**Background**

Failure-analysis and incoming-inspection rooms in semiconductor plants look at wafers under a manual microscope. Operators now move each wafer with tweezers or a hand wand, and some get scratched or broken. We need a benchtop wafer loader that stands to the left of the microscope, takes one wafer at a time from an open cassette to the stage, and returns it to its slot. We are an instrument maker and sell about 40 a year, in the middle of the market: cost matters, but less than a damaged wafer. Our own shop and regular suppliers cover machining, sheet metal, castings, plastics, printing, finishing, electronics and final assembly.

**Goals**

- Handle 200 and 150 mm wafers (SEMI M1) in 25-slot open cassettes (SEMI E1).
- Carry a full cassette of 25 N and 0.2 kg at the wafer carrier.
- Change from slot to slot at 40 mm/s, carry the wafer at 250 mm/s and turn it at 60 rpm to align its notch.
- Bring every point of a 200 mm wafer under the objective.

**Constraints**

- Microscope: table top 192 mm and focal plane 228 mm above the bench; focus travel 8 mm down, 18 mm up; hand-driven stage travel 200 x 213 mm. The table takes an insert of 244 x 253 x 6 mm.
- The microscope is set beside the loader by hand, within 2.5 mm front to rear, and stays free to be moved away.
- Loader at most 500 mm high without cassette, 700 mm deep with its leads, and 35 kg. Loader and microscope together take at most 1,300 mm of bench, with the stage at any place.
- Supplies: 230 V, at most 200 W; air at 6 bar; vacuum nominally 0.8 bar below atmosphere, at times only 0.6.
- Clean room: wipeable outside, no drive open to the wafers.
- An emergency stop within reach. Neither cassette nor wafer may drop when power or air fails.
- Electrics serviceable from the rear.

# The design

**One straight line from slot to stage**

The wafer has to leave a slot, cross to the microscope and come down at one place. I put cassette and hand-over point on one line, 418 mm apart. A folding arm pivoted midway would need two links of at least 105 mm, and an elbow that swings out to the front or rear. The brief asks for one microscope on one side, so a single slide does the job with one motor.

The carrier must enter the cassette leftwards and pass round a support moving rightwards. A hook does both. Its closed side leads into the cassette, and its opening, 23 mm in radius, slips round a 36 mm chuck with 5 mm to spare. The shank leaves through the cassette's mouth and turns back to an arm that passes behind the cassette.

A slot pitch is 6.35 mm and a wafer 0.725 mm thick. A 2 mm blade with 0.5 mm pads leaves 6.35 - 0.725 - 2.5 = 3.1 mm, about 1.5 mm on each side. A 150 mm cassette has a pitch of 4.76 mm, which leaves only about 0.8 mm. I choose 7075 aluminium, milled and hard anodised. With 0.2 kg at the hook's centre, the 89 mm of 2 mm shank, 35 mm wide, bends 1.96 x 89³ / (3 x 71,700 x 23.3) = 0.28 mm. Vacuum channel, root and twist add to that, so sag is to be measured. A 53 g wafer causes about a quarter of it.

The pads' vacuum area is about 320 mm², which at 0.6 bar gives 19 N on a wafer that weighs 0.5 N. The wafer's centre also lies nearly 6 mm inside the pads' outline, so it stays put at standstill without vacuum.

**Three heights to manage**

The cassette moves up and down to choose the slot; the slide stays at one height. The moving parts are about 2 kg and the cassette 2.5 kg, so 44 N. A belt hoist would need a brake. A Tr12 x 2 screw with a polymer nut holds by itself: its lead angle's tangent is 0.058, well below a friction of about 0.15. I rate the drive at 130 N, which takes 130 x 0.002 / (2π x 0.27) = 0.15 N m. The motor holds 0.42 N m, but 40 mm/s means 1,200 rpm, where a stepper has much less. This needs a test.

The cassette's centre is 167 mm from the screw. Two 57 mm ball bushes on 12 mm rods take the tilt: cassette and platform make about 5.5 N m, or some 70 N at each bush end, against a rating of 657 N. The motor sits in line above the column. That makes a tower of 427 mm, which the height limit allows, and saves a belt stage.

On the slide, a 20-tooth pulley of 3 mm pitch moves 60 mm a turn. The rated 21 N at its 9.55 mm radius is 0.20 N m at 250 rpm, from the same size of motor. About 1.4 kg accelerated at 2 m/s² needs only 2.8 N plus friction. Arm and wafer put about 2 N m on two blocks 40 mm apart, some 50 N each against 2.84 kN.

The hand-over needs just two heights, so I use an air cylinder of 6 mm stroke; a motor and screw could stop anywhere between, which nothing here needs. Up, the wafer rides 3 mm above the chuck; down, the pads are 3 mm and the blade's thick root 2.5 mm below it. A 12 mm bore gives 113 x 0.6 = 68 N for a load of about 10 N. A spring balances the arm and a closed-centre valve shuts both lines, so the arm should stay where it is without air.

**A chuck on a hand-driven stage**

The chuck stands on an insert in the microscope's own table, with its face at 227.5 mm: the wafer is in focus where it is handed over. A flat motor under the insert drives it 16 to 60 teeth, so 0.07 N m becomes 0.26 N m, rated at half. Spinning a wafer up to 60 rpm in 0.2 s takes under 0.01 N m. Two edge sensors, one for each wafer size, find the notch.

The stage alone cannot bring the rearmost 15 mm of a 200 mm wafer under the optics. Turning the chuck can: it brings any point to the front, where the stage reaches 28 mm past the rim.

The operator brings the stage to the loading place by hand. A sensor alone would leave the aiming to the operator, and a motor stage would replace a good microscope part. I fit a docking block to the end of the slide beam. A 30 degree ramp pushes the table's rear edge forward, then a 4 mm pin enters a slot 4.2 mm wide and 5 mm high. That places the table within 0.1 mm front to rear and refuses it if focus is more than 0.5 mm off. At that limit the lowered arm still clears the table by 1.5 mm.

During inspection the blade waits under the raised platform, 11.7 mm below its safety edge. The arm then ends 20 mm short of the table's leftmost place, and the cassette lifts off freely.

**Frame, skin and wafer space**

At 40 a year no mould pays. Accuracy comes from a 10 mm milled base, dowelled uprights and one milled 6061 beam that carries rail, pulleys and dock. The covers carry none of it: they are 1.5 mm stainless sheet, laser cut, bent and polished, and the console slides over the frame with 1 mm of play. The idler's pin and the chuck's post and hub are turned 303. The cassette's guides are milled acetal.

A dust plate parts the elevator drive from the wafers, with two slots for the platform's arms. A wall behind the cassette hides the slide there, but not its last 120 mm towards the microscope, where the arm comes out. The chuck's belt has a cover. A laser maps the slots, and reflective sensors stop the elevator if a wafer stands out 3 mm.

Motors, screw, rails, bearings, valves, sensors, supplies and touch computer are bought. Between console and rear bay, power runs along the left wall and signals along the right. Three tubes and a lead reach the carriage in a small chain of 15 mm bend radius. Leads to the stage hang in rolling loops.

**Building and servicing it**

Everything screwed from below goes on the base first. The elevator is built on the bench and bolted down from above, then come platform, tray and bulkhead. The slide, with its belt already round both pulleys, is lowered in as a unit. Covers come last. Drivers, board and valves face the rear panel, clear of the uprights.

**Check against the brief**

- 200 mm wafers and cassettes: met, with about 1.5 mm free on each side of the blade. 150 mm: guides, seating sensors and a notch sensor are there, but the blade's 0.8 mm of room in the narrower slots is to be tested.
- 25 N cassette: met; the platform arms see under 20 MPa of 6061's 276. 0.2 kg on the blade: strength met, 1.96 x 89 / 20 = 9 MPa at the shank's vacuum channel against about 500 for 7075; sag to be tested.
- 40 mm/s, 250 mm/s and 60 rpm: slide and chuck have the torque on paper; the elevator's at 1,200 rpm has to be read from the motor's curve and tested.
- Every point under the objective: met, with the chuck turned. The dock fences off the table's rear left corner, but that costs no point: turned to the front, each is seen with the table clear of the dock.
- Microscope within 2.5 mm: met; the dock allows 3 mm. It can be moved away once a plug and a tube are pulled and the docking sensor, whose lead ends in the same plug, is taken out of the dock, but its table has to be drilled for the pin and the insert's bar, which the buyer has yet to allow.
- Height: met without the hood, 427 of 500 mm. Depth: met with the present rear bay, about 636 mm from the stop-button guard to the leads behind the loader, and 690 mm where the stage's leads pass behind the microscope, or 692.5 of 700 with that 2.5 mm to the rear. Bench length: met, 1,137 of 1,300 mm with the stage fully right.
- Mass: about 30 of 35 kg by estimate without hood and shield, to be weighed with them.
- Power: met; 108 W at 24 V and 24 W at 12 V are about 155 of 200 W from the mains.
- Clean room: the skin wipes down; particle counts are to be tested. Missed for the drives: over the slide's last 120 mm, belt, idler and lift lie open to the passing wafer. Before release that gap needs a shield with a way for the blade's holder, clear of the table at its leftmost place; its shape has to be worked out. So has a cover for the dust plate's two 11 mm slots, which leave the elevator drive open too.
- Emergency stop: met; it sits on the console's front, 660 mm left of the microscope's axis, and cuts the motor drivers and the lift valve but leaves the vacuum on.
- Nothing drops: the screw holds the cassette. The lift's hold without air, and a power cut with a wafer at full speed, are to be tested. Both vacuum valves must first be of a kind that keeps the vacuum on without power.
- Rear service: met for drivers, board and valves; missed for supplies, safety relay and computer, which are reached from the front with the console off. Before release all three must move to the rear bay, the computer as a unit apart from its touchscreen; the bay's layout, within the depth limit, has to be worked out.
- Cost: not costed; to be done before release.

Two weak spots remain. The cassette well is open to hands; a safety edge under the platform's rim, which trips at 20 N, guards the pinch at the sill. It does nothing for a hand caught as the platform rises, so before release the well needs a clear hood with a switch that cuts the motor drivers through the safety relay. Its height within the 500 mm limit, a slot for wafer and blade too low for a hand, and the flow of clean air under it have to be worked out. The model doesn't have the hood yet, and it still has the supplies, safety relay and computer where they are reached from the front. And loader and microscope are not tied together, so a hard knock means levelling and teaching again. A removable link from the loader's side fittings to the microscope's base has to be worked out before release.

design.py (build123d, millimetres) builds the pieces and their assembly, and ends with product, the parts list, where each made piece names the folder of its shop programs. Its other words: bodies: what moves as one, the first standing still; joins: how the copies of a body hold; joints: a tree, each at 0 in the pose drawn; after: joints that move first; holds_by: the pair that keeps a setting, or hand, or load; lifts_off: kept on by its weight, or free to be pulled out; loose: taken away before the rest moves; couples: gears, screws, belts and cables; springs: their two ends; cables: drawn only; order: each copy with the way it comes from, and how far; show: about six seconds of the product at work; comes_out: pulls right out; carries: the load of its use; yearly: how many are made in a year; spec: the ratings, loads, sizes and flows of such a product; drives: what moves each axis; tools: tool points with their payload; unit: two parts of one bought reducer or screw; tolerances: datums, sizes and fits that matter, by piece. Part 1 of 6:

FILE: design.py
"""Benchtop wafer loader beside its inspection microscope.

An elevator steps an open cassette past a hooked vacuum blade; a belt slide carries the blade to the
microscope, and an air lift sets the wafer on a rotating chuck that stands on the manual stage.
x = 0 is the loader's left wall, y = 0 the wafer's way, z = 0 the bench.
"""
import math
from collections import Counter, namedtuple
from functools import cache

from build123d import *


RIGHT, LEFT, BACK, FRONT, UP, DOWN = (1, 0, 0), (-1, 0, 0), (0, 1, 0), (0, -1, 0), (0, 0, 1), (0, 0, -1)
BOTH = (-1, 1)

# ---------------------------------------------------------------- skin of polished stainless sheet
SKIN, BEND, SEAM_GAP = 1.5, 2, 0.5
EDGE_BREAK = 0.25  # on cut edges that a hand meets: sheet is brushed ahead of its finish, plate is chamfered on the mill
COVER_PLAY = 1  # between a welded cover and the frame that it slides over
WIDTH, SKIRT, SILL, DECK = 425, 14.5, 186, 316
INSIDE = WIDTH - SKIN  # inner face of the right wall
SEAM, REAR = -138, 218  # the console's rear face, the frame's rear face
WELL_FRONT = SEAM + SKIN
PANEL_FRONT = WELL_FRONT + SEAM_GAP
BROW, LEAN, SLOPE = -247, 18.6, 263  # the deck's front edge, the front's lean and its length
CHIN_R, CHIN_END, DECK_LIP = 40, -265, 12
NOSE = (BROW - SLOPE * math.sin(math.radians(LEAN)), DECK - SLOPE * math.cos(math.radians(LEAN)))
CONSOLE = [(SEAM, DECK - DECK_LIP), (SEAM, DECK, BEND), (BROW, DECK, BEND), (*NOSE, BEND), (NOSE[0], SKIRT, CHIN_R - SKIN), (CHIN_END, SKIRT)]
TOWER_W, TOWER_TOP, TOWER_HEM = 140, 427, 310
TOWER = [(119, 254), (102, TOWER_TOP, BEND), (-12, TOWER_TOP, BEND), (-141, 319.5)]
HOUSING_END, HOUSING_FRONT, HOUSING_TOP, HOUSING_LIP, HOUSING_HEM = 526, 120, 253, 243, 180
ARM_WAY = [(149, 213), (166, 203)]  # steps of the housing's end wall, over the arm, the raised stage and the docking block
SILL_FLANGE, SILL_END, FLOOR_FLANGE = 33, 61, 25
BRIDGE_X, BRIDGE_END, BRIDGE_HEM = 389, -18, 270
FITTING_YS, FITTING_X, FITTING_W, FITTING_T = (-88, 158), 427, 54, 10
FITTING_Z, FITTING_TOP, FITTING_LEG, FITTING_HOLE_Z = 3, 72, 29, 54

# ---------------------------------------------------------------- operator's panel, x across and y up the slope from the brow
PANEL = Plane((0, BROW, DECK), x_dir=RIGHT, z_dir=(0, -math.cos(math.radians(LEAN)), math.sin(math.radians(LEAN))))
BEZEL_AT, BEZEL, BEZEL_T, BEZEL_R, OVERLAY_T = (267.5, -139), (277, 194), 3, 6, 0.5
WINDOW, COMPUTER = (164, 122), (200, 146, 38)  # an 8 inch screen
CUTOUT_AT, CUTOUT = (-4.5, 0), (248, 174)  # from the bezel's middle, as all down to the studs
USB_AT, USB, BUTTON_AT, BUTTON_HOLE = (-114, 52), (6, 14), (-114, -53), 19.2
BEZEL_STUDS = [(x, s * 92) for x in (-128, 0, 128) for s in BOTH]
COMPUTER_STUDS = [(a * 80, b * 79) for a in BOTH for b in BOTH]
USB_STUDS = [(0, s * 15) for s in BOTH]
STUDS = BEZEL_STUDS + COMPUTER_STUDS + [(USB_AT[0] + x, USB_AT[1] + y) for x, y in USB_STUDS]
STOP_AT, STOP_HOLE = (64, -127), 22.3  # the 22 mm standard hole
GUARD_R, GUARD_LEG, GUARD_H, GUARD_WALL, GUARD_FLOOR = 38, 35, 47, 3, 2
EARTH_STUD_AT, STUD_FLANGE = (64, -225), 1  # welded to the inside; it earths the console and holds nothing else

# ---------------------------------------------------------------- frame
BASE_Z, BASE_T, BASE_FRONT = SKIRT + SKIN, 10, -290
FLOOR = BASE_Z + BASE_T
FEET, FOOT_H, SOLE_T = [(30, -235), (385, -235), (30, 190), (340, 190)], 9, 2  # the feet trim the height by 3 each way
POST_T, FRONT_POST_W, FRONT_POST_TOP = 20, 30, 300
REAR_POST_W, NARROW_POST_W, NARROW_POST_X = 50, 30, 143  # no unit of the tray lies behind a rear upright: each comes straight out to the rear
CHEEK_SCREW_Z, CHEEK_PAD = 122, 20  # a cheek touches the frame only on a pad, below the middle of its free edge
FRONT_POSTS = [(x, SEAM - POST_T / 2, FLOOR) for x in (SKIN + COVER_PLAY + FRONT_POST_W / 2, INSIDE - COVER_PLAY - FRONT_POST_W / 2)]
REAR_POSTS = [(x, REAR - POST_T / 2, FLOOR) for x in (NARROW_POST_X, INSIDE - REAR_POST_W / 2)]
NARROW_PITCH, WIDE_PITCH, BEAM_HOLES, DOWEL_D, DOWEL_L = (8.5, 4), (17, 0), [(-8, 8), (-18, -5)], 6, 16
PROFILE, PROFILE_CORE = 30, 6.8  # 30 x 30 profile with slots of 8
SILL_AT = (INSIDE - PROFILE / 2, WELL_FRONT, SILL - SKIN - PROFILE / 2)
SILL_L, SILL_THREAD = REAR - POST_T - WELL_FRONT, 21
BULKHEAD_TOP, BULKHEAD_FLANGE = 314, 22
GROMMETS, GROMMET_HOLE, GROMMET_BORE = [(46, 52), (378, 52)], 20, 15
WELL_REAR, WELL_END, WELL_TOP, WELL_FLANGE = 119, 404, 242.5, 20
MAPPER_AT, MAPPER_W, MAPPER_T, MAPPER_L, MAPPER_HOLES = (BRIDGE_X + SKIN, WELL_FRONT, 290), 31, 8, 115, 9

# ---------------------------------------------------------------- wafers and cassette: SEMI M1 and E1, 200 mm
WAFER_D, WAFER_T, SLOTS, SLOT_PITCH, FIRST_SLOT = 200, 0.725, 25, 6.35, 25
CASSETTE_X, CASSETTE_H, CASSETTE_MOUTH, CASSETTE_FOOT = 267, 204, 103, 110
GROOVE_R, TOOTH_R, CASSETTE_FLANGE, CASSETTE_THROAT = 101.5, 93, 116, 74
CROSSBAR_W, CROSSBAR_H, CROSSBAR_SPAN, SMALL_CROSSBAR_SPAN, GUIDE_PLAY = 12.7, 12, 86, 55, 0.5
GROOVE_SHIFT = 2.1  # the grooves' arcs lie so far ahead of the middle of a wafer that is pushed home
SMALL_WAFER_D, FILLED_SLOTS = 150, (6, 7, 11, 12, 13, 18, 19, 24, 25)
LASER, LASER_LENS, MAPPING_R, MAPPING_TURN, MAPPING_Z = (20, 44, 20), 16, 139, -15, 275  # it looks at the wafers' axis; all 25 slots pass its beam
PROTRUSION = 3  # a wafer of either size that stands out so far throws a beam back into its sensor
BEAM_SENSOR, BEAM_SENSOR_HOLES, RECEIVER_Y = (12, 32, 22), 20, 9  # sender and receiver lie side by side in one head
BEAM_SENSORS = [(CASSETTE_X + d / 2 + PROTRUSION, 0, FLOOR) for d in (WAFER_D, SMALL_WAFER_D)]

# ---------------------------------------------------------------- elevator, x and y from its screw
SCREW_X, ELEVATOR_RANGE = 100, (-174, 36)  # slot 25 is served at -169.6
SCREW_D, LEAD, SUPPORT_RING = 12, 2, (8, 14, 1)  # Tr12 x 2, ISO 2904: its root of 9.5 leaves a whole seat of 8 and a shoulder for the ring
END_PLATE_X, END_PLATE_Y, FOOT_PLATE_T, HEAD_Z, HEAD_T, EAR_W = (-47, 36), 70, 12, 312, 16, 18
EAR_YS = (-12, END_PLATE_Y - EAR_W / 2)  # the tower is screwed to the head plate here
FOOT_TOP, HEAD_TOP = FLOOR + FOOT_PLATE_T, HEAD_Z + HEAD_T
COLUMN_X, COLUMN_T = -39, 10
FOOT_DOWELS = [(SCREW_X + 24, s * 62, FLOOR) for s in BOTH]
DOWELS = FRONT_POSTS + REAR_POSTS + FOOT_DOWELS
ROD_Y, ROD_D, BUFFER_T = 52, 12, 3
BUSH_D, BUSH_L = 21, 57
CARRIER_Z, CARRIER_H, CARRIER_X, CARRIER_Y = 215, 58, 18, 72
NUT_D, NUT_L, NUT_FLANGE, NUT_POCKET, NUT_HOLES = 22, 25, 5, 10, 17
LIFT_ARM_T, LIFT_ARM_DROP, LIFT_ARM_KNEE, LIFT_ARM_END = 8, 12, 43, 230
ARM_DOWEL_D, ARM_DOWEL_L, ARM_DOWEL_IN, ARM_DOWEL_ZS = 4, 12, 5, (6, CARRIER_H - 6)
PLATFORM_X, PLATFORM_Y, PLATFORM_T = (-122, 96), 115, 6  # from the cassette's middle; it passes the sill with 29 to spare
EDGE_STRIP = (8, 220, 12)  # a hand that reaches over the sill is met by this safety edge first
EDGE_STRIP_AT = (CASSETTE_X + PLATFORM_X[1] - 1 - EDGE_STRIP[0] / 2, 0, CARRIER_Z)
SEAT_Z = CARRIER_Z + PLATFORM_T
GUIDE, SMALL_GUIDE, GUIDE_HOLES = (25, 30, 8), (25, 25, 13), 4.5  # a cassette for 150 mm stands on the low guides, and the high ones place it
GUIDES, SMALL_GUIDES = [[(CASSETTE_X + a * (CROSSBAR_W / 2 + GUIDE_PLAY + size[0] / 2), b * (span - GUIDE_PLAY - size[1] / 2), SEAT_Z) for a in BOTH
                         for b in BOTH]
                        for size, span in ((GUIDE, CROSSBAR_SPAN), (SMALL_GUIDE, SMALL_CROSSBAR_SPAN))]
GUIDE_LEAD, KEY, KEY_X, KEY_HOLES = 4, (11, 20, 12), 89.5, 5  # the feet of a cassette that is turned round land on the keys
KEYS = [(CASSETTE_X + KEY_X, s * (CASSETTE_THROAT + 2), SEAT_Z) for s in BOTH]
CASSETTE_SENSOR, PLUNGER_D, LENS_D = (20, 10, 10), 4, 8
CASSETTE_SENSORS, SMALL_CASSETTE_SENSORS = [[(CASSETTE_X + x, s * y, CARRIER_Z) for s in BOTH] for x, y in ((0, 25), (38, 62))]
FLOATING, FIXED, IDLING, CHUCK_BEARING = (6, 19, 6, 10.2), (8, 22, 7, 12.5), (5, 11, 5, 6.9), (10, 19, 5, 12.9)  # bore, outside, width, inner ring
SLIDING_FIT = 0.01  # g6: an inner ring that stands still is pushed on by hand, so that no fit is made through the balls
FIXED_TOP = HEAD_TOP + 0.2  # the cap bears on the outer rings, not on the plate
FLOATING_Z, FIXED_Z = FOOT_TOP - 7, FIXED_TOP - 2 * FIXED[2]
CAP_D, CAP_T, CAP_CIRCLE, THIN_NUT, WASHER_T = 38, 2, 15, 4, 1.6
DISC_D, DISC_T, DISC_SLOTS = 60, 1, 10
DISC_Z = FIXED_TOP + THIN_NUT + WASHER_T
COUPLING_Z, COUPLING_D, COUPLING_L, COUPLING_FLATS = HEAD_TOP + 12, 19, 20, [(2.5, 3.5), (2, 16.5)]
PILLAR_XY, PILLAR_L, MOTOR_PLATE_T = 27, 40, 6
ELEVATOR_MOTOR_Z = HEAD_TOP + PILLAR_L + MOTOR_PLATE_T
VANE_Y, VANE_Z, VANE_H, VANE_REACH, OVERRUN = 32, 234, 20, 12, 1  # a limit sensor trips this far before the buffer
LIMITS = [(SCREW_X + COLUMN_X + COLUMN_T / 2, VANE_Y + SKIN / 2, z)
          for z in (VANE_Z + ELEVATOR_RANGE[0] + OVERRUN, VANE_Z + VANE_H + ELEVATOR_RANGE[1] - OVERRUN)]
STEP_SENSOR_Y, STEP_TURNS = DISC_D / 2 + 1, (0, 180 + 90 / DISC_SLOTS)  # a quarter of a pitch apart, which tells up from down
STEP_SENSORS = [Pos(SCREW_X, 0, HEAD_TOP) * Rot(0, 0, turn) * Pos(0, STEP_SENSOR_Y, 0) for turn in STEP_TURNS]
DUST_X, DUST_SLOT_TOP = SCREW_X + END_PLATE_X[1], 268
LOOP_CREST = 315  # the platform's two leads roll beside the column, with slack for the whole travel
MOTOR, MOTOR_L, MOTOR_HOLES, MOTOR_PILOT, MOTOR_SHAFT = 42.3, 40, 15.5, 22, 24  # NEMA 17
SENSOR_HOLES, SENSOR_EAR, SENSOR_BACK = 9.5, 3, 6.5

# ---------------------------------------------------------------- transfer slide
BEAM_END, BEAM_Z, BEAM_TOP, WEB_Y, HEAD_UNDER = 523, 178, 228, 202, 208
BEAM_Y = (WEB_Y + REAR) / 2
RAIL_X, RAIL_L, RAIL_Y, RAIL_Z = 263, 500, 189, 218
RAIL_W, RAIL_H, RAIL_PITCH, RAIL_STACK, RAIL_FLOOR = 12, 8, 25, 13, 3.5  # miniature rail, size 12
BLOCK_L, BLOCK_HOLES, BLOCK_APART, BLOCK_W, BLOCK_CAP = 34.7, (7.5, 10), 20, 27, 6.5
CARRIAGE_X, CARRIAGE_ENDS, CARRIAGE_T, CARRIAGE_Z, CARRIAGE_TOP, CARRIAGE_SINK = 328, (-46, 34), 9, 187, 232.5, 4
CARRIAGE_Y = RAIL_Y - RAIL_STACK - CARRIAGE_T
LEDGE_X, LEDGE_H = (24, 34), 4  # the plate is tightened with a ledge against each block's datum side, which sets the arm parallel to the rail
SLIDE_RANGE = [round(RAIL_X + s * (RAIL_L / 2 - BLOCK_APART - BLOCK_L / 2) - CARRIAGE_X, 2) for s in BOTH]
BUMPER_D = 9
Belt = namedtuple("Belt", "pitch width back land tooth root")
Pulley = namedtuple("Pulley", "teeth face flange lip hub hub_l bore")
HTD3, GT2 = Belt(3, 9, 0.8, 0.38, 1.15, 2), Belt(2, 6, 0.38, 0.25, 0.7, 1.3)
DRIVE_PULLEY, IDLER = Pulley(20, 10.3, 23, 1.2, 14, 7.5, 5), Pulley(20, 10.3, 23, 1.2, 0, 0, IDLING[1] - 0.01)
DRIVE_X, BELT_TEETH, BELT_Z = 26, 340, 193
IDLER_X = DRIVE_X + (BELT_TEETH - DRIVE_PULLEY.teeth) * HTD3.pitch / 2
BELT_RUN = RAIL_Y - DRIVE_PULLEY.teeth * HTD3.pitch / (2 * math.pi)  # pitch line of the front run
IDLER_Z = BELT_Z - IDLER.face / 2 - IDLER.lip
IDLER_SEAT, IDLER_PLATE_T, IDLER_RECESS_X, IDLER_FOOT_D = 185.5, 5, 468, 8
SLIDE_MOTOR_Z = BEAM_Z - MOTOR_PLATE_T
JAW_HALF, JAW_Y, JAW_STEP, JAW_TOP = 12, 186, 198, 204
AT_CASSETTE, AT_CHUCK, SLIDE_MARGIN = -274, 144, 1.5  # the slide at both ends of its work; a limit sensor trips this far beyond them
FLAG_X, FLAG_T, SLIDE_SENSOR_Y = (-37.5, -1), 0.5, 197
SLIDE_SENSORS = [(CARRIAGE_X + x, SLIDE_SENSOR_Y, BEAM_TOP) for x in (AT_CASSETTE + FLAG_X[0] - SLIDE_MARGIN, AT_CHUCK + FLAG_X[1] + SLIDE_MARGIN)]
CABLE_HOLES, CABLE_HOLE_D = (84, 341, 355), 11
BLADE_CLEAR = -55  # left of this the arm covers a sensor; right of it blade and wafer are out of the cassette
SHELF_X, SHELF_W, SHELF_T, SHELF_LIP, SHELF_GROOVE = (30, 322), 20, 8, (21, 2), 5
CHAIN_PITCH, CHAIN_W, CHAIN_H, CHAIN_R, CHAIN_LINKS = 14, 14, 12, 15, 20  # the chain lies on its side: its width stands upright
CHAIN_FOOT, CHAIN_HOLE_Y, ANCHOR_HOLES, CHAIN_HOLES = 8, -9.5, (7, 35), (5, 17)
CHAIN_BOSS_X, CHAIN_END_X = 2, 24.5
ANCHOR_AT = (SHELF_X[1], REAR - 1 - CHAIN_H / 2, BEAM_TOP + SHELF_T)
CHAIN_AT = (CARRIAGE_X + CHAIN_END_X, ANCHOR_AT[1] - 2 * CHAIN_R, ANCHOR_AT[2] + 0.5)

# ---------------------------------------------------------------- hand-over lift, x from the carriage's middle
LIFT_STROKE, LIFT_RAIL_X, LIFT_RAIL_Z, LIFT_RAIL_L, LIFT_BLOCK_Z = 6, -20, 213, 52, 216
LONG_BLOCK_L, LONG_BLOCK_HOLES = 45.4, (10, 10)
REGISTER, REGISTER_PLAY = 1, 0.04  # rail, block and arm each lie in a groove, which sets the blade level; the arm's is close
DATUM_ROOM = 0.2  # rail and block are tightened with their datum sides against the left wall, and have this room at the right one
LIFT_RAIL_Y = CARRIAGE_Y + REGISTER
CYLINDER_X, CYLINDER_Z, CYLINDER, CYLINDER_HOLES, ROD_OUT = 18, 188, (26, 17, 28), 9.5, 14
CYLINDER_PORTS, CYLINDER_SWITCH = [(4, 11), (-4, 21)], (3.5, 7, 22)
CYLINDER_Y = CARRIAGE_Y - CYLINDER[1] / 2
CYLINDER_SWITCHES = [(CARRIAGE_X + CYLINDER_X - CYLINDER[0] / 2, CYLINDER_Y + y, CYLINDER_Z + CYLINDER[2] - drop) for y, drop in ((-4, LIFT_STROKE), (4, 0))]
LUG_Z, LUG_T = CYLINDER_Z + CYLINDER[2] + ROD_OUT + LIFT_STROKE, 6
# The spring balances the 8 N arm (8.3 N when up, 11 N when down), so that without air the piston's seals keep the lift at either end
SPRING_WIRE, SPRING_D, SPRING_COILS, SPRING_FREE, SPRING_L = 0.8, 10, 10, 38, ROD_OUT + LIFT_STROKE
BRACKET_X, BRACKET_Z, BRACKET_T = (-36.5, 31), 198, 7

# ---------------------------------------------------------------- arm and blade
ARM_X, ARM_Y, ARM_Z, ARM = (282, 724), 124, 200, 18
ARM_REAR, ARM_TOP = ARM_Y + ARM, ARM_Z + ARM
SPACER_X, SPACER_H, DUCT_END_X, DUCT_LINKS, DUCT_W, DUCT_H = (406, 469), 11, 470, 5, 16, 11
CLIP_AT, CLIP_H = (522, ARM_Y + 5, ARM_TOP), 6
TUBE_GUIDE_AT, TUBE_GUIDE, TUBE_GUIDE_WASHER = (505, 135, HOUSING_TOP - SKIN), (24, 18, 8), (5.3, 15, 1)
HOLDER_X, HOLDER_T, HOLDER_REAR, ELBOW_X, VACUUM_Y = 570, 6, 146, 595, 137
HOOK_X, BLADE_Z = CASSETTE_X - AT_CASSETTE, 228
HOOK_OUT, HOOK_SHIFT, HOOK_IN, HOOK_TIP = 54, 4, 23, -3  # from the hook's middle, as all below
BLADE_T, SHANK_T, ROOT_T = 2, 2.3, 3  # lowered, the root passes 2.5 under the wafer on the chuck
ROOT_STEPS, ROOT_X, ROOT_Y = (89, 107), (143, 183), 100
CHANNEL_R, CHANNEL_END, CHANNEL_W, CHANNEL_H, LID_W, LID_T = 38, 245, 3, 1.1, 7, 0.3
LID_SINK, BOND_LINE = 0.1, 0.1  # the bonded lid stays behind the face that is clamped
PORT_RING, PORT_CORD, PORT_SQUEEZE = 3, 2, 0.22  # O-ring 3 x 2 between the holder and the lid
PORT_GLAND = PORT_CORD * (1 - PORT_SQUEEZE)
PORT_X = sum(ROOT_X) / 2
PAD_T, PAD_END, TIP_PAD_D, PAD_PORTS = 0.5, 20, 15, (120, CHANNEL_END)

# ---------------------------------------------------------------- microscope and stage, x from the optical axis but for the insert's
SCOPE_X, OPTICS_Y, PLINTH_T = 723, -125, 25
PLINTH_X, PLINTH_Y = (-184, 150), (-354, 346)
STAND_HALF, STAND_FRONT, COLUMN_Y, STAND_TOP, STAND_LOW, STAND_STEP = 75.5, -311, (205, 330), 134, 112, -186
HEAD_HALF, HEAD_FRONT, HEAD_BOW, HEAD_LEVELS = 65, -250, 16, (358, 421, 482)
NOSEPIECE_Y, TUBE_HALF, TUBE_Z, PORT_Y, PORT_TOP = -165, 44, (437, 520), -140, 535
BINOCULAR = Plane((0, -402, 530), x_dir=RIGHT, z_dir=(0, -math.cos(math.radians(30)), math.sin(math.radians(30))))
EYES = [(s * 36, 16) for s in BOTH]
FOCUS_AT, FOCUS_RANGE, STAGE_X_RANGE, STAGE_Y_RANGE = (-215, 70), (-8, 18), (-82, 118), (-90, 123)
PARFOCAL, OBJECTIVE_L = 95, 61  # long working distance objectives: the wafer is in focus at the height of the hand-over
FOCUS_GUIDE_T, MOUNT_TOP, STAGE_LEVELS = 8, 128, (143, 151, 171, 181, 192)
STAGE_Z, TABLE_LEFT, TABLE_REAR = STAGE_LEVELS[-1], -171, 75
STAGE_KNOB_AT, STAGE_LEVER_AT, KNOB_BOX = (186, -215), (218, -200), 20
INSERT_X, INSERT_Y, INSERT_T = (592, 836), (-212, 41), 6

CHUCK_X, CHUCK_Y, CHUCK_D, CHUCK_TOP = 705, -120, 36, 227.5
BAR_X, BAR_Y, BAR_W, BAR_T = (-131, -50), 24, 12, 7
CHUCK_Z = STAGE_Z + 2  # the hub's lower end; the spindle's heights count from here
HUB_D, HUB_L, HUB_THROAT, PULLEY_SEAT, SKIRT_L = 28, 23, 17.5, 15, 7
CHUCK_SPACER, PRELOAD_SHIM = (17, 18.9, 7), (10, 16, 0.5)  # bore, outside, width
WAVE_WASHER, WAVE_SHEET = (10.2, 16, 0.8), 0.2  # 1.23 high when free: it preloads both bearings with 30 N
CIRCLIP_T, CIRCLIP_ROOT, CIRCLIP_BACK, CIRCLIP_LUG, CIRCLIP_GAP = 1, 9.6, 1.8, (3, 3.3), 2.4  # DIN 471 10 x 1
SET_SCREW_Z, SET_SCREW_R = 20, 13.6  # the chuck's two set screws bear in a groove of the hub, where their marks do no harm
SEAL_Z, SEAL_BORE = 26, 7.6
CHUCK_PULLEY, CHUCK_PINION = Pulley(60, 7, 42, 1, 0, 0, 24), Pulley(16, 7, 13, 1, 13, 6, 5)
CHUCK_MOTOR_X, CHUCK_BELT_TEETH, MOTOR_EARS, CHUCK_SHAFT, TENSION = 60.4, 100, 22, 23, 6  # the motor hangs under the insert
COVER_H, COVER_WALL, COVER_RS, COVER_HOLES = 20, 2, (26, 16), (31, 40)
CHUCK_BELT_Z = CHUCK_Z + PULLEY_SEAT - CHUCK_PULLEY.lip - CHUCK_PULLEY.face / 2
NOTCH_SENSOR, NOTCH_LENS, NOTCH_DEPTH, NOTCH_EARS, LEAD_SLOT_AT = (20, 34, 18), -2.5, 1, (14, -13), (60, 60)
NOTCH_SENSORS = [Pos(CHUCK_X, CHUCK_Y, STAGE_Z) * Rot(0, 0, angle) * Pos((d - NOTCH_DEPTH) / 2, 0) * Rot(0, 0, turn - angle) * Pos(-NOTCH_LENS, 0)
                 for d, angle, turn in ((WAFER_D, 19, 0), (SMALL_WAFER_D, 109, -90))]  # each measures the rim's place, 4 to either side
LOAD_POSITION = {"stage x": HOOK_X + AT_CHUCK - CHUCK_X, "stage y": -CHUCK_Y}  # to the rear stop, 3 beyond this, then left until the magnet takes the table

# ---------------------------------------------------------------- dock on the slide beam's end, y from its pin
DOCK_Y, DOCK_Z, DOCK_FRONT, DOCK_LEVELS, DOCK_BUFFER_T = 176, sum(STAGE_LEVELS[3:]) / 2, -10, (180, 202), 2
STRIKER, STRIKER_SLOT = (21, 10, 1), (5, 4.2)  # the pin enters only if the stage is within 0.5 of the hand-over's height
DOCK_AT = (SCOPE_X + TABLE_LEFT + LOAD_POSITION["stage x"] - STRIKER[2], DOCK_Y, DOCK_Z)
DOCK_T, STRIKER_AT = DOCK_AT[0] - BEAM_END, (SCOPE_X + TABLE_LEFT, DOCK_Y - LOAD_POSITION["stage y"], DOCK_Z)
DOCK_PIN_D, DOCK_PIN_L, DOCK_STUD = 4, 6, 6
# A ramp leads the table's rear edge forward onto the pin, so the loader places the table, and may stand 3 to the front or rear of its place
FINGER_FLAT, FINGER_L, FINGER_T, RAMP_ANGLE, TAPE_T, FINGER_PLAY = 16, 25, 6, 30, 0.5, 0.5
FINGER_Y = TABLE_REAR + LOAD_POSITION["stage y"] + FINGER_PLAY + TAPE_T - DOCK_Y
RAMP = [(0, FINGER_Y), (FINGER_FLAT, FINGER_Y, 8), (FINGER_L, FINGER_Y + (FINGER_L - FINGER_FLAT) * math.tan(math.radians(RAMP_ANGLE)))]
DOCK_SENSOR, DOCK_SENSOR_Y, DOCK_GAP = (4, 15), -6.5, 0.6
MAGNET, MAGNET_Y, MAGNET_GAP = (6, 3), 7, 0.1  # it holds the table with about 6 N

# ---------------------------------------------------------------- electrics and pneumatics
Supply = namedtuple("Supply", "at size holes terminals")
SUPPLY_PLATE_AT, SUPPLY_PLATE = (196, -211, FLOOR), (278, 124, 3)
SUPPLY_Y, SUPPLY_Z, SUPPLY_THREAD = SUPPLY_PLATE_AT[1], FLOOR + SUPPLY_PLATE[2], 4
SUPPLY_24, SUPPLY_12 = Supply((140, SUPPLY_Y, SUPPLY_Z), (159, 97, 30), (58.5, 38.5), 7), Supply((282, SUPPLY_Y, SUPPLY_Z), (99, 82, 30), (37, 31), 5)
TERMINAL_PITCH, TERMINAL_H = 9.5, 19.5
RELAY_AT, RELAY, RELAY_LUGS = (358, -215, FLOOR), (22.5, 80, 78), 46
EARTH_AT, PANEL_EARTH_AT, BULKHEAD_EARTH_AT, LUG_SHEET = (30, 160, FLOOR), (84, REAR, 40), (84, WELL_FRONT, 36), 0.8
EARTH_BAR_AT, EARTH_BAR, EARTH_BAR_HOLES, EARTH_WAYS, EARTH_PITCH = (14, 96, FLOOR), (9, 72, 8), 31, 7, 7
TRAY_X, TRAY_Y, TRAY_T, TRAY_TOP, TRAY_FLANGE = (55, 390), 126, 2, 165, 24
TRAY_FACE = TRAY_Y + TRAY_T
CLEAR_SENSOR_AT, CLEAR_SENSOR, CLEAR_HOLES = (ARM_X[0] + BLADE_CLEAR, TRAY_FACE, 179), (20, 10, 10), (14, 7)  # its screws lie below the slide beam
BOARD_AT, BOARD, BOARD_CORNER, BOARD_HOLES = (234, TRAY_Y + 8, 105), (150, 90, 1.6), 3, (70, 40)
PLUGS = {"low limit": (57, 38), "high limit": (45.5, 38), "step a": (34, 38), "step b": (22.5, 38), "cassette": (11, 38), "stage": (-3, 38),
         "slide in": (-17, 38), "slide out": (-28.5, 38), "encoder": (-41, 38), "lift ends": (-55, 38),
         "supply": (55, -38), "safety edge": (19.5, -38), "beam 150": (8, -38), "beam 200": (-3.5, -38), "blade clear": (-15, -38), "serial": (-26.5, -38),
         "mapper": (-38, -38), "stop relay": (-53, -38), "manifold": (-68, 10), "lift valve": (-68, -8),
         "elevator driver": (68, 13), "slide driver": (68, -2), "chuck driver": (68, -17)}  # on the board; leads of unlike pin-out have unlike plugs
DRIVERS, DRIVER, DRIVER_LUGS = [(x, TRAY_FACE, 100) for x in (66, 91, 116)], (21, 72, 45), 40
MANIFOLD_AT, MANIFOLD, MANIFOLD_HOLES = (342, TRAY_FACE, 115), (60, 56, 16), (10, 24)
FILTER_AT, FILTER_L, FILTER_HOLES = (330, TRAY_FACE, 52), 36, 13
OUTSIDE = REAR + SKIN
INLET_AT, INLET_CUT, INLET_HOLES = (48, OUTSIDE, 72), (27.5, 47.5), 20  # IEC C14 with switch and fuse
UNIONS, UNION_D = [(x, OUTSIDE, z) for x, z in ((180, 52), (288, 52), (270, 160))], 12  # air, vacuum, chuck vacuum
REGULATOR_AT, REGULATOR_D = (235, OUTSIDE, 52), 20
SOCKET_AT, SOCKET_D = (235, OUTSIDE, 160), 16
VENTS_AT, VENTS, VENT, VENT_PITCH = (250, 112), 13, (40, 4), 10


# ================================================================ screws
Screws = namedtuple("Screws", "name kind m length grip sink places")
CAP, BUTTON, SUNK, GRUB, SHOULDER = "ISO4762", "ISO7380", "ISO10642", "ISO4026", "shoulder screw"
SHOULDER_D, SHOULDER_THREAD, CHIN_SHOULDER, TOWER_SHOULDER = 5, 8, 2, 4  # a welded cover floats on these
PITCH = {3: 0.5, 4: 0.7, 5: 0.8, 8: 1.25}
TAP_DRILL = {3: 2.5, 4: 3.3, 5: 4.2, 8: 6.8}
CLEARANCE = {3: 3.4, 4: 4.5, 5: 5.5, 8: 9}
COUNTERBORE = {3: 6.5, 4: 8, 5: 10, 8: 15}
HEADS = {CAP: {3: (5.5, 3), 4: (7, 4), 5: (8.5, 5), 8: (13, 8)}, BUTTON: {3: (5.7, 1.65), 4: (7.6, 2.2), 5: (9.5, 2.75)},
         SUNK: {3: (6.72, 1.86), 4: (8.96, 2.48), 5: (11.2, 3.1)}, SHOULDER: {4: (9, 4)}}
CLINCH = {3: (6.3, 1.5, 4.2), 4: (7.9, 2, 5.4)}  # body, height, shank
SCREWS = []


def facing(at, way, across=None):
    """A place whose z axis points the given way."""
    return Plane(at, x_dir=across or (BACK if way in (LEFT, RIGHT) else RIGHT), z_dir=way).location


def screws(name, kind, m, length, grip, out, heads, sink=0):
    """Screws that enter a face at `heads`, sit `sink` below it, and pass `grip` before their thread takes."""
    SCREWS.append(Screws(name, kind, m, length, grip, sink, [facing(Vector(at) - Vector(out) * sink, out) for at in heads]))
    return SCREWS[-1]


def square(x, y, z, a, b):
    return [(x + i * a, y + j * b, z) for i in BOTH for j in BOTH]


LASER_PLACE = Pos(CASSETTE_X, 0, MAPPER_AT[2]) * Rot(0, 0, MAPPING_TURN) * facing((MAPPING_R + LASER[0] / 2, -LASER_LENS, 0), DOWN)
ARM_DOWELS = [facing((SCREW_X, out[1] * CARRIER_Y, CARRIER_Z + z), out) for out in (FRONT, BACK) for z in ARM_DOWEL_ZS]

# frame and covers
UPRIGHT_SCREWS = screws("Upright screw", CAP, 5, 16, 5, DOWN,
                        [(x + s * a, y + s * b, BASE_Z) for (x, y, _), (a, b) in zip(FRONT_POSTS + REAR_POSTS, 3 * [NARROW_PITCH] + [WIDE_PITCH])
                         for s in BOTH], 5)
BULKHEAD_SCREWS = screws("Bulkhead screw", BUTTON, 4, 8, SKIN, BACK, [(x, WELL_FRONT, z) for x, _, _ in FRONT_POSTS for z in (75, 240)])
SILL_FRONT_SCREWS = screws("Sill front screw", CAP, 8, 30, 13, FRONT, [(SILL_AT[0], SEAM - POST_T, SILL_AT[2])], 8.5)
SILL_REAR_SCREWS = screws("Sill rear screw", CAP, 8, 30, 11.5, BACK, [(SILL_AT[0], REAR, SILL_AT[2])], 8.5)
MAPPER_SCREWS = screws("Mapper arm screw", CAP, 4, 30, POST_T + SKIN, FRONT,
                       [(SILL_AT[0] + s * MAPPER_HOLES, SEAM - POST_T, MAPPER_AT[2] + MAPPER_T / 2) for s in BOTH])
LASER_SCREWS = screws("Mapping laser screw", CAP, 3, 8, SENSOR_EAR, DOWN,
                      [(LASER_PLACE * Pos(0, s * (LASER[1] / 2 + 4), SENSOR_EAR)).position for s in BOTH])
BRIDGE_SCREWS = screws("Mapper cover screw", BUTTON, 3, 6, SKIN, LEFT, [(BRIDGE_X, y, MAPPER_AT[2] + MAPPER_T / 2) for y in (-110, -38)])
BEAM_SENSOR_SCREWS = screws("Protrusion sensor screw", CAP, 3, 8, SENSOR_EAR, UP,
                            [(x, s * BEAM_SENSOR_HOLES, z + SENSOR_EAR) for x, _, z in BEAM_SENSORS for s in BOTH])
WELL_SCREWS = screws("Well wall screw", BUTTON, 4, 8, SKIN, UP, [(x, WELL_REAR - 11, FLOOR + SKIN) for x in (160, 265, 370)])
LEFT_CHEEK_SCREWS = screws("Left cheek screw", BUTTON, 3, 8, SKIN, LEFT, [(0, FRONT_POSTS[0][1], CHEEK_SCREW_Z)])
RIGHT_CHEEK_SCREWS = screws("Right cheek screw", BUTTON, 3, 8, SKIN, RIGHT, [(WIDTH, FRONT_POSTS[1][1], CHEEK_SCREW_Z)])
CHIN_SCREWS = screws("Chin screw", SHOULDER, 4, CHIN_SHOULDER + SHOULDER_THREAD, CHIN_SHOULDER, DOWN,
                     [(WIDTH / 2 + k * 160, CHIN_END - 12, BASE_Z - CHIN_SHOULDER) for k in (-1, 0, 1)])
FITTING_SCREWS = screws("Side fitting screw", CAP, 5, 20, FLOOR - SKIRT, UP, [(FITTING_X - 17, y + s * 15, FLOOR) for y in FITTING_YS for s in BOTH])
BULKHEAD_NUTS = [(SEAM + 14, z) for z in (110, 280)]
LEFT_PANEL_SCREWS = screws("Left panel screw", BUTTON, 4, 8, SKIN, LEFT,
                           [(0, y, z) for y, z in (*BULKHEAD_NUTS, (-60, FLOOR - 5), (110, FLOOR - 5), (BEAM_Y, 200))])
RIGHT_PANEL_SCREWS = screws("Right panel screw", BUTTON, 3, 8, SKIN, RIGHT, [(WIDTH, REAR_POSTS[1][1], 94)])
REAR_PANEL_SCREWS = screws("Rear panel screw", BUTTON, 4, 8, SKIN, BACK,
                           [(x, OUTSIDE, z) for x, _, _ in REAR_POSTS for z in (55, 140)] + [(x, OUTSIDE, FLOOR - 5) for x in (15, 250)])
HOUSING_SCREWS = screws("Housing screw", BUTTON, 4, 8, SKIN, BACK, [(x, OUTSIDE, 200) for x in (30, 170, 310, 450)])
TUBE_GUIDE_SCREWS = screws("Tube guide screw", BUTTON, 5, 10, SKIN + TUBE_GUIDE_WASHER[2], UP, [(*TUBE_GUIDE_AT[:2], HOUSING_TOP + TUBE_GUIDE_WASHER[2])])
TOWER_LEFT_SCREWS = screws("Tower left screw", BUTTON, 4, 8, SKIN, LEFT, [(0, y, HEAD_Z + HEAD_T / 2) for y in EAR_YS])
TOWER_RIGHT_SCREWS = screws("Tower right screw", SHOULDER, 4, TOWER_SHOULDER + SHOULDER_THREAD, TOWER_SHOULDER + SKIN, RIGHT,
                            [(DUST_X + SKIN + TOWER_SHOULDER, y, HEAD_Z + HEAD_T / 2) for y in EAR_YS])
DUST_SCREWS = screws("Dust plate screw", BUTTON, 4, 8, SKIN, RIGHT, [(DUST_X + SKIN, s * 50, FLOOR + 7) for s in BOTH])

# elevator
ELEVATOR_SCREWS = screws("Elevator foot screw", CAP, 5, 16, 6.5, UP, [(SCREW_X + x, s * y, FOOT_TOP) for x, y in ((27, 35), (-25, 62)) for s in BOTH], 5.5)
COLUMN_FOOT_SCREWS = screws("Column foot screw", CAP, 5, 16, 6.5, DOWN, [(SCREW_X + COLUMN_X, s * 50, FLOOR) for s in BOTH], 5.5)
COLUMN_HEAD_SCREWS = screws("Column head screw", CAP, 5, 16, 7, UP, [(SCREW_X + COLUMN_X, s * 50, HEAD_TOP) for s in BOTH], 9)
ROD_FRONT_SCREWS, ROD_REAR_SCREWS = [screws(name, GRUB, 4, 12, 0, out, [(SCREW_X, out[1] * END_PLATE_Y, z) for z in (FOOT_TOP - 5, HEAD_Z + 5)])
                                     for name, out in (("Front rod set screw", FRONT), ("Rear rod set screw", BACK))]
NUT_SCREWS = screws("Lead nut screw, thread lock", CAP, 4, 12, NUT_FLANGE, DOWN, [(SCREW_X, s * NUT_HOLES, CARRIER_Z + NUT_POCKET - NUT_FLANGE) for s in BOTH])
FRONT_ARM_SCREWS, REAR_ARM_SCREWS = [screws(name, CAP, 4, 16, LIFT_ARM_T, out,
                                            [(SCREW_X + s * 12, out[1] * (CARRIER_Y + LIFT_ARM_T), CARRIER_Z + z) for s in BOTH for z in (8, CARRIER_H - 8)])
                                            for name, out in (("Front platform arm screw", FRONT), ("Rear platform arm screw", BACK))]
PLATFORM_SCREWS = screws("Platform screw", SUNK, 4, 12, PLATFORM_T, UP, [(x, s * (CARRIER_Y + LIFT_ARM_T / 2), SEAT_Z) for x in (160, 220, 315) for s in BOTH])
GUIDE_SCREWS, SMALL_GUIDE_SCREWS = [screws(name, CAP, 3, 10, 5, UP, [(x, y + s * GUIDE_HOLES, z + size[2]) for x, y, z in places for s in BOTH], size[2] - 5)
                                    for name, size, places in (("Cassette guide screw", GUIDE, GUIDES),
                                            ("Small cassette guide screw", SMALL_GUIDE, SMALL_GUIDES))]
KEY_SCREWS = screws("Cassette key screw", CAP, 3, 10, 5, UP, [(x, y + s * KEY_HOLES, z + KEY[2]) for x, y, z in KEYS for s in BOTH], KEY[2] - 5)
CASSETTE_SENSOR_SCREWS = screws("Cassette sensor screw", CAP, 3, 8, SENSOR_EAR, DOWN,
                                [(x + s * 14, y, z - SENSOR_EAR) for x, y, z in CASSETTE_SENSORS + SMALL_CASSETTE_SENSORS for s in BOTH])
CAP_SCREWS = screws("Bearing cap screw", BUTTON, 3, 8, FIXED_TOP + CAP_T - HEAD_TOP, UP,
                    square(SCREW_X, 0, FIXED_TOP + CAP_T, CAP_CIRCLE * math.sqrt(0.5), CAP_CIRCLE * math.sqrt(0.5)))
LIMIT_SCREWS = screws("Elevator sensor screw", CAP, 3, 8, SENSOR_EAR, RIGHT, [(x + SENSOR_EAR, y + s * SENSOR_HOLES, z) for x, y, z in LIMITS for s in BOTH])
VANE_SCREWS = screws("Elevator flag screw", BUTTON, 3, 6, SKIN, LEFT, [(SCREW_X - CARRIER_X - SKIN, VANE_Y - 11, VANE_Z + VANE_H / 2 + s * 5) for s in BOTH])
STEP_SENSOR_SCREWS = screws("Step sensor screw", CAP, 3, 8, SENSOR_EAR, UP,
                            [(at * Pos(s * SENSOR_HOLES, SENSOR_BACK, SENSOR_EAR)).position for at in STEP_SENSORS for s in BOTH])
COUPLING_SCREWS = screws("Coupling set screw, thread lock", GRUB, 3, 6, 0, BACK, [(SCREW_X, flat + 6, COUPLING_Z + z) for flat, z in COUPLING_FLATS])
PILLARS = square(SCREW_X, 0, HEAD_TOP, PILLAR_XY, PILLAR_XY)
PILLAR_SCREWS = screws("Pillar screw", CAP, 4, 12, MOTOR_PLATE_T, UP, [(x, y, ELEVATOR_MOTOR_Z) for x, y, _ in PILLARS])
ELEVATOR_MOTOR_SCREWS = screws("Elevator motor screw", CAP, 3, 10, MOTOR_PLATE_T, DOWN,
                               square(SCREW_X, 0, ELEVATOR_MOTOR_Z - MOTOR_PLATE_T, MOTOR_HOLES, MOTOR_HOLES))

# slide and lift
BEAM_SCREWS = screws("Beam screw", CAP, 5, 50, 40, UP, [(x + k, BEAM_Y, BEAM_TOP) for (x, _, _), holes in zip(REAR_POSTS, BEAM_HOLES) for k in holes], 10)
RAIL_HOLES = RAIL_L // RAIL_PITCH
RAIL_SCREWS = screws("Rail screw", CAP, 3, 8, RAIL_FLOOR, FRONT,
                     [(RAIL_X + (k + 0.5 - RAIL_HOLES / 2) * RAIL_PITCH, RAIL_Y - RAIL_FLOOR, RAIL_Z) for k in range(RAIL_HOLES)])
BUMPERS = [facing((RAIL_X + s * (RAIL_L + BUMPER_D) / 2, RAIL_Y, RAIL_Z), FRONT) for s in BOTH]
MOTOR_PLATE_SCREWS = screws("Motor plate screw", CAP, 5, 16, MOTOR_PLATE_T, DOWN, [(DRIVE_X + x, BEAM_Y, SLIDE_MOTOR_Z) for x in (29, 44)])
SLIDE_MOTOR_SCREWS = screws("Slide motor screw", SUNK, 3, 10, MOTOR_PLATE_T, UP, square(DRIVE_X, RAIL_Y, BEAM_Z, MOTOR_HOLES, MOTOR_HOLES))
IDLER_SCREWS = screws("Idler plate screw", BUTTON, 4, 12, IDLER_PLATE_T, DOWN, [(IDLER_X + x, BEAM_Y, IDLER_SEAT - IDLER_PLATE_T) for x in (-22, -3)])
CARRIAGE_SCREWS = screws("Carriage screw", CAP, 3, 8, CARRIAGE_T - CARRIAGE_SINK, FRONT,
                         [(CARRIAGE_X + k * BLOCK_APART + i * BLOCK_HOLES[0], CARRIAGE_Y, RAIL_Z + j * BLOCK_HOLES[1]) for k in BOTH for i in BOTH
                          for j in BOTH], CARRIAGE_SINK)
JAW_SCREWS = screws("Belt jaw screw, thread lock", CAP, 3, 12, BELT_RUN - HTD3.back - CARRIAGE_Y - CARRIAGE_SINK, FRONT,
                    [(CARRIAGE_X + s * 7, CARRIAGE_Y, (JAW_STEP + JAW_TOP) / 2) for s in BOTH], CARRIAGE_SINK)
FLAG_SCREWS = screws("Slide flag screw", BUTTON, 3, 6, FLAG_T, UP,
                     [(CARRIAGE_X + x - s * 4, CARRIAGE_Y + CARRIAGE_T / 2, CARRIAGE_TOP + FLAG_T) for x, s in zip(FLAG_X, BOTH)])
SLIDE_SENSOR_SCREWS = screws("Slide sensor screw", CAP, 3, 8, SENSOR_EAR, UP,
                             [(x + s * SENSOR_HOLES, y + SENSOR_BACK, z + SENSOR_EAR) for x, y, z in SLIDE_SENSORS for s in BOTH])
SHELF_Y = REAR - SHELF_W / 2
SHELF_SCREWS = screws("Chain shelf screw", CAP, 3, 10, SHELF_T - 4, UP, [(x, SHELF_Y, BEAM_TOP + SHELF_T) for x in (95, 180, 270)], 4)
ANCHOR_SCREWS, CHAIN_SCREWS = [screws(name, BUTTON, 3, length, 2, UP, [(x - back, y + CHAIN_HOLE_Y, z + 2) for back in holes])
                               for name, length, (x, y, z), holes in (("Chain anchor screw", 8, ANCHOR_AT, ANCHOR_HOLES),
                                                                      ("Chain screw", 6, CHAIN_AT, CHAIN_HOLES))]
LIFT_RAIL_SCREWS = screws("Lift rail screw", CAP, 3, 8, RAIL_FLOOR, FRONT,
                          [(CARRIAGE_X + LIFT_RAIL_X, LIFT_RAIL_Y - RAIL_FLOOR, LIFT_RAIL_Z + s * RAIL_PITCH / 2) for s in BOTH])
CYLINDER_SCREWS = screws("Cylinder screw", CAP, 3, 20, CYLINDER[1] - 3, FRONT,
                         [(CARRIAGE_X + CYLINDER_X + s * CYLINDER_HOLES, CARRIAGE_Y - CYLINDER[1], CYLINDER_Z + 5) for s in BOTH], 3)
CYLINDER_SWITCH_SCREWS = screws("Cylinder switch screw", BUTTON, 3, 6, CYLINDER_SWITCH[0] - 1, LEFT,
                                [(x - CYLINDER_SWITCH[0] + 1, y, z - 4) for x, y, z in CYLINDER_SWITCHES])
BRACKET_SCREWS = screws("Lift bracket screw", CAP, 3, 12, 9, FRONT,
                        [(CARRIAGE_X + LIFT_RAIL_X + i * LONG_BLOCK_HOLES[1], ARM_REAR - REGISTER, LIFT_BLOCK_Z + j * LONG_BLOCK_HOLES[0])
                         for i in BOTH for j in BOTH], 4 + REGISTER)
# the rod finds its own place in this screw's clearance, since the rail guides the bracket
PISTON_SCREWS = screws("Piston rod screw, thread lock", CAP, 3, 12, LUG_T, UP, [(CARRIAGE_X + CYLINDER_X, CYLINDER_Y, LUG_Z + LUG_T)])
ARM_SCREWS = screws("Arm screw", CAP, 4, 20, ARM - 4.5, FRONT, [(CARRIAGE_X + x, ARM_Y, ARM_Z + ARM / 2) for x in (-20, 4, 24)], 4.5)

# arm and blade
DUCT_AT = (DUCT_END_X, ARM_Y + ARM / 2, ARM_TOP + SPACER_H)
DUCT_SCREWS = screws("Tube duct screw", BUTTON, 3, 20, SPACER_H + 2, UP, [(DUCT_AT[0] - k * CHAIN_PITCH, DUCT_AT[1], DUCT_AT[2] + 2) for k in (0.5, 3.5)])
CLIP_SCREWS = screws("Tube clip screw", BUTTON, 3, 8, 2, UP, [(CLIP_AT[0], CLIP_AT[1] + 8, ARM_TOP + 2)])
HOLDER_SCREWS = screws("Blade holder screw", SUNK, 3, 12, HOLDER_T, UP, [(x, ARM_Y + 5, ARM_TOP + HOLDER_T) for x in (584, 608, 644, 676)])
BLADE_SCREWS = screws("Blade screw", SUNK, 3, 10, ROOT_T, UP, square(HOOK_X + PORT_X, ROOT_Y + 17, BLADE_Z + ROOT_T, 13, 10))

BAR_SCREWS = screws("Insert bar screw", SUNK, 3, 12, BAR_T, UP, [(CHUCK_X + x, CHUCK_Y + BAR_Y, STAGE_Z + BAR_T) for x in (-101, -58)])
STAGE_SCREWS = screws("Stage screw", SUNK, 3, 12, BAR_T, UP, [(CHUCK_X - 122, CHUCK_Y + BAR_Y, STAGE_Z + BAR_T)])
CHUCK_MOTOR_SCREWS = screws("Chuck motor screw", CAP, 3, 10, INSERT_T, UP, [(CHUCK_X + CHUCK_MOTOR_X, CHUCK_Y + s * MOTOR_EARS, STAGE_Z) for s in BOTH])
CHUCK_FRONT_SCREWS, CHUCK_LEFT_SCREWS = [screws(name, GRUB, 3, 4, 0, out, [Vector(CHUCK_X, CHUCK_Y, CHUCK_Z + SET_SCREW_Z) + Vector(out) * (SET_SCREW_R + 4)])
                                         for name, out in (("Front chuck set screw, thread lock", FRONT), ("Left chuck set screw, thread lock", LEFT))]
COVER_SCREWS = screws("Chuck drive cover screw", CAP, 3, 20, COVER_H - 5, UP, [(CHUCK_X + x, CHUCK_Y, STAGE_Z + COVER_H) for x in COVER_HOLES], 5)
NOTCH_SCREWS = screws("Notch sensor screw", CAP, 3, 8, SENSOR_EAR, UP,
                      [(at * Pos(s * NOTCH_EARS[0], NOTCH_EARS[1], SENSOR_EAR)).position for at in NOTCH_SENSORS for s in BOTH])
DOCK_SCREWS = screws("Docking block screw", CAP, 4, 16, DOCK_T, RIGHT, [(DOCK_AT[0], BEAM_Y + s * 4, 194 + s * 4) for s in BOTH])
DOCK_SENSOR_SCREWS = screws("Docking sensor set screw", GRUB, 3, 4, 0, DOWN,
                            [(DOCK_AT[0] - DOCK_T / 2, DOCK_Y + DOCK_SENSOR_Y, DOCK_Z - DOCK_SENSOR[0] / 2 - 4)])

# microscope
FOCUS_SCREWS = screws("Focus guide screw", CAP, 4, 12, FOCUS_GUIDE_T - 4.5, FRONT, [(SCOPE_X + s * 55, COLUMN_Y[0] - FOCUS_GUIDE_T, 153) for s in BOTH], 4.5)
BED_SCREWS = screws("Stage bed screw", CAP, 5, 20, STAGE_LEVELS[0] - MOUNT_TOP - 5.5, UP,
                    [(SCOPE_X + s * 100, y, STAGE_LEVELS[0]) for s in BOTH for y in (135, 180)], 5.5)

# electrics
SUPPLY_SCREWS = screws("Supply screw", SUNK, 3, 6, SUPPLY_PLATE[2], DOWN, [at for s in (SUPPLY_24, SUPPLY_12) for at in square(*s.at[:2], FLOOR, *s.holes)])
SUPPLY_PLATE_SCREWS = screws("Supply plate screw", BUTTON, 4, 10, SUPPLY_PLATE[2], UP, square(*SUPPLY_PLATE_AT[:2], SUPPLY_Z, 115, 55))
RELAY_SCREWS = screws("Relay screw", BUTTON, 4, 8, 2, UP, [(RELAY_AT[0], RELAY_AT[1] + s * RELAY_LUGS, FLOOR + 2) for s in BOTH])
EARTH_SCREWS = screws("Earth screw", BUTTON, 4, 8, LUG_SHEET, UP, [(*EARTH_AT[:2], FLOOR + LUG_SHEET)])
PANEL_EARTH_SCREWS = screws("Panel earth screw", BUTTON, 4, 8, SKIN + LUG_SHEET, BACK, [(PANEL_EARTH_AT[0], OUTSIDE, PANEL_EARTH_AT[2])])
BULKHEAD_EARTH_SCREWS = screws("Bulkhead earth screw", BUTTON, 4, 8, SKIN + LUG_SHEET, FRONT, [(BULKHEAD_EARTH_AT[0], SEAM, BULKHEAD_EARTH_AT[2])])
EARTH_BAR_SCREWS = screws("Earth bar screw", CAP, 4, 16, EARTH_BAR[2], UP,
                          [(EARTH_BAR_AT[0], EARTH_BAR_AT[1] + s * EARTH_BAR_HOLES, FLOOR + EARTH_BAR[2]) for s in BOTH])
TRAY_SCREWS = screws("Tray screw", BUTTON, 4, 8, TRAY_T, UP, [(x, TRAY_Y + 16, FLOOR + TRAY_T) for x in (143, 296, 383)])
CLEAR_SCREWS = screws("Blade clear sensor screw", CAP, 3, 8, SENSOR_EAR + TRAY_T, BACK,
                      [(CLEAR_SENSOR_AT[0] + s * CLEAR_HOLES[0], TRAY_FACE + SENSOR_EAR, CLEAR_SENSOR_AT[2] - CLEAR_HOLES[1]) for s in BOTH])
BOARD_POSTS = [(BOARD_AT[0] + i * BOARD_HOLES[0], BOARD_AT[2] + j * BOARD_HOLES[1]) for i in BOTH for j in BOTH]
BOARD_SCREWS = screws("Board screw", BUTTON, 3, 6, BOARD[2], BACK, [(x, BOARD_AT[1] + BOARD[2], z) for x, z in BOARD_POSTS])
DRIVER_SCREWS = screws("Driver screw", CAP, 3, 8, SENSOR_EAR + TRAY_T, BACK, [(x, y + SENSOR_EAR, z + s * DRIVER_LUGS) for x, y, z in DRIVERS for s in BOTH])
MANIFOLD_SCREWS = screws("Manifold screw", CAP, 3, 20, MANIFOLD[2] + TRAY_T, BACK,
                         [(MANIFOLD_AT[0] + s * MANIFOLD_HOLES[0], TRAY_FACE + MANIFOLD[2], MANIFOLD_AT[2] + s * MANIFOLD_HOLES[1]) for s in BOTH])
FILTER_SCREWS = screws("Filter screw", CAP, 3, 8, SENSOR_EAR + TRAY_T, BACK,
                       [(FILTER_AT[0], TRAY_FACE + SENSOR_EAR, FILTER_AT[2] + s * FILTER_HOLES) for s in BOTH])
TRAY_NUTS = [(at.position.X, at.position.Z) for group in (DRIVER_SCREWS, MANIFOLD_SCREWS, FILTER_SCREWS, CLEAR_SCREWS) for at in group.places]
INLET_SCREWS = screws("Inlet screw", SUNK, 3, 10, 3 + SKIN, BACK, [(INLET_AT[0] + s * INLET_HOLES, OUTSIDE + 3, INLET_AT[2]) for s in BOTH])


# ================================================================ features that many pieces share
ON, UNDER = (Align.CENTER, Align.CENTER, Align.MIN), (Align.CENTER, Align.CENTER, Align.MAX)
CUT = Mode.SUBTRACT
POINT = math.tan(math.radians(20))  # cone of a 140 degree drill


def at_x(x):
    return Plane.YZ.offset(x)


def at_y(y):
    return Plane.XZ.offset(-y)


def at_z(z):
    return Plane.XY.offset(z)


def outline(*corners):
    """A sketch through corners (u, v) or (u, v, radius)."""
    with BuildSketch() as shape:
        Polygon(*[c[:2] for c in corners], align=None)
        for u, v, *radius in corners:
            if radius:
                fillet(shape.vertices().sort_by_distance((u, v, 0))[0], radius[0])
    return shape.sketch


def inner_side(line, t):
    """The corners of a bent sheet's other face; the sheet lies left of the line."""
    points = [Vector(*c[:2]) for c in line]
    lefts = [Vector(0, 0, 1).cross((b - a).normalized()) for a, b in zip(points, points[1:])]
    pairs = zip([lefts[0], *lefts], [*lefts, lefts[-1]])
    return [(*tuple(p + (a + b) * (t / (1 + a.dot(b))))[:2], *c[2:]) for p, c, (a, b) in zip(points, line, pairs)]


def folded(line, t=SKIN):
    """Section of a sheet that is bent left at each corner (u, v, inside radius) of its outer face."""
    return outline(*[(u, v, *[r + t for r in radius]) for u, v, *radius in line], *reversed(inner_side(line, t)))


def block(xs, ys, zs, mode=Mode.ADD):
    with Locations((min(xs), min(ys), min(zs))):
        Box(abs(xs[1] - xs[0]), abs(ys[1] - ys[0]), abs(zs[1] - zs[0]), align=Align.MIN, mode=mode)


def rod(d, z0, z1, mode=Mode.ADD):
    with Locations((0, 0, min(z0, z1))):
        Cylinder(d / 2, abs(z1 - z0), align=ON, mode=mode)


def both(half):
    return -half, half


def turned(*corners):
    """A solid of revolution about z from corners (r, z)."""
    with BuildPart() as solid:
        with BuildSketch(Plane.XZ):
            add(outline(*corners))
        revolve(axis=Axis.Z)
    return solid.part


def prism(section, plane, amount):
    with BuildPart() as solid:
        with BuildSketch(plane):
            add(section)
        extrude(amount=amount)
    return solid.part


def hexagon(across_flats, z0, z1):
    with BuildSketch() as section:
        RegularPolygon(across_flats / 2, 6, major_radius=False)
    return prism(section.sketch, at_z(z0), z1 - z0)


def sink_tool(tool, origin, places):
    """Cuts the tool at each place; origin is where the piece stands in the product."""
    with Locations(*[Pos(-Vector(origin)) * at for at in places]):
        add(tool, mode=CUT)


def clearance_holes(origin, *groups):
    for s in groups:
        r, head = CLEARANCE[s.m] / 2, HEADS[s.kind][s.m][0] / 2
        mouth = [(0, 0), (head, 0), (r, r - head)] if s.kind == SUNK else [(0, 0), (r, 0)]
        if s.sink:
            mouth = [(0, s.sink), (COUNTERBORE[s.m] / 2, s.sink), (COUNTERBORE[s.m] / 2, 0), (r, 0)]
        sink_tool(turned(*mouth, (r, -s.grip), (0, -s.grip)), origin, s.places)


def blind_thread(m, top, engaged):
    """A tapped hole: the thread runs 1.5 pitches past the screw, the drill three more."""
    end = top - math.ceil(engaged + 1.5 * PITCH[m])
    core, floor = TAP_DRILL[m] / 2, end - math.ceil(6 * PITCH[m]) / 2
    return turned((0, top), (m / 2, top), (m / 2, end), (core, end), (core, floor), (0, floor - core * POINT))


def tapped_holes(origin, *groups, through=0):
    for s in groups:
        tool = turned((0, -s.grip), (s.m / 2, -s.grip), (s.m / 2, -s.grip - through), (0, -s.grip - through)) if through else blind_thread(s.m, -s.grip,
                s.length - s.grip)
        sink_tool(tool, origin, s.places)


def seat(d, depth, lead=0.5):
    """A bore for a fit below z = 0, with its lead-in."""
    return turned((0, 0), (d / 2 + lead, 0), (d / 2, -lead), (d / 2, -depth), (0, -depth))


def pin_hole(d, depth):
    """A blind reamed hole below z = 0, with lead-in and the drill's point."""
    core = d / 2 - 0.1
    return turned((0, 0), (d / 2 + 0.4, 0), (d / 2, -0.4), (d / 2, -depth), (core, -depth), (core, -depth - 0.3), (0, -depth - 0.3 - core * POINT))


# ================================================================ skin
ORIGIN = (0, 0, 0)
BEZEL_PLACE = PANEL.location * Pos(*BEZEL_AT)
STOP_PLACE = PANEL.location * Pos(*STOP_AT)
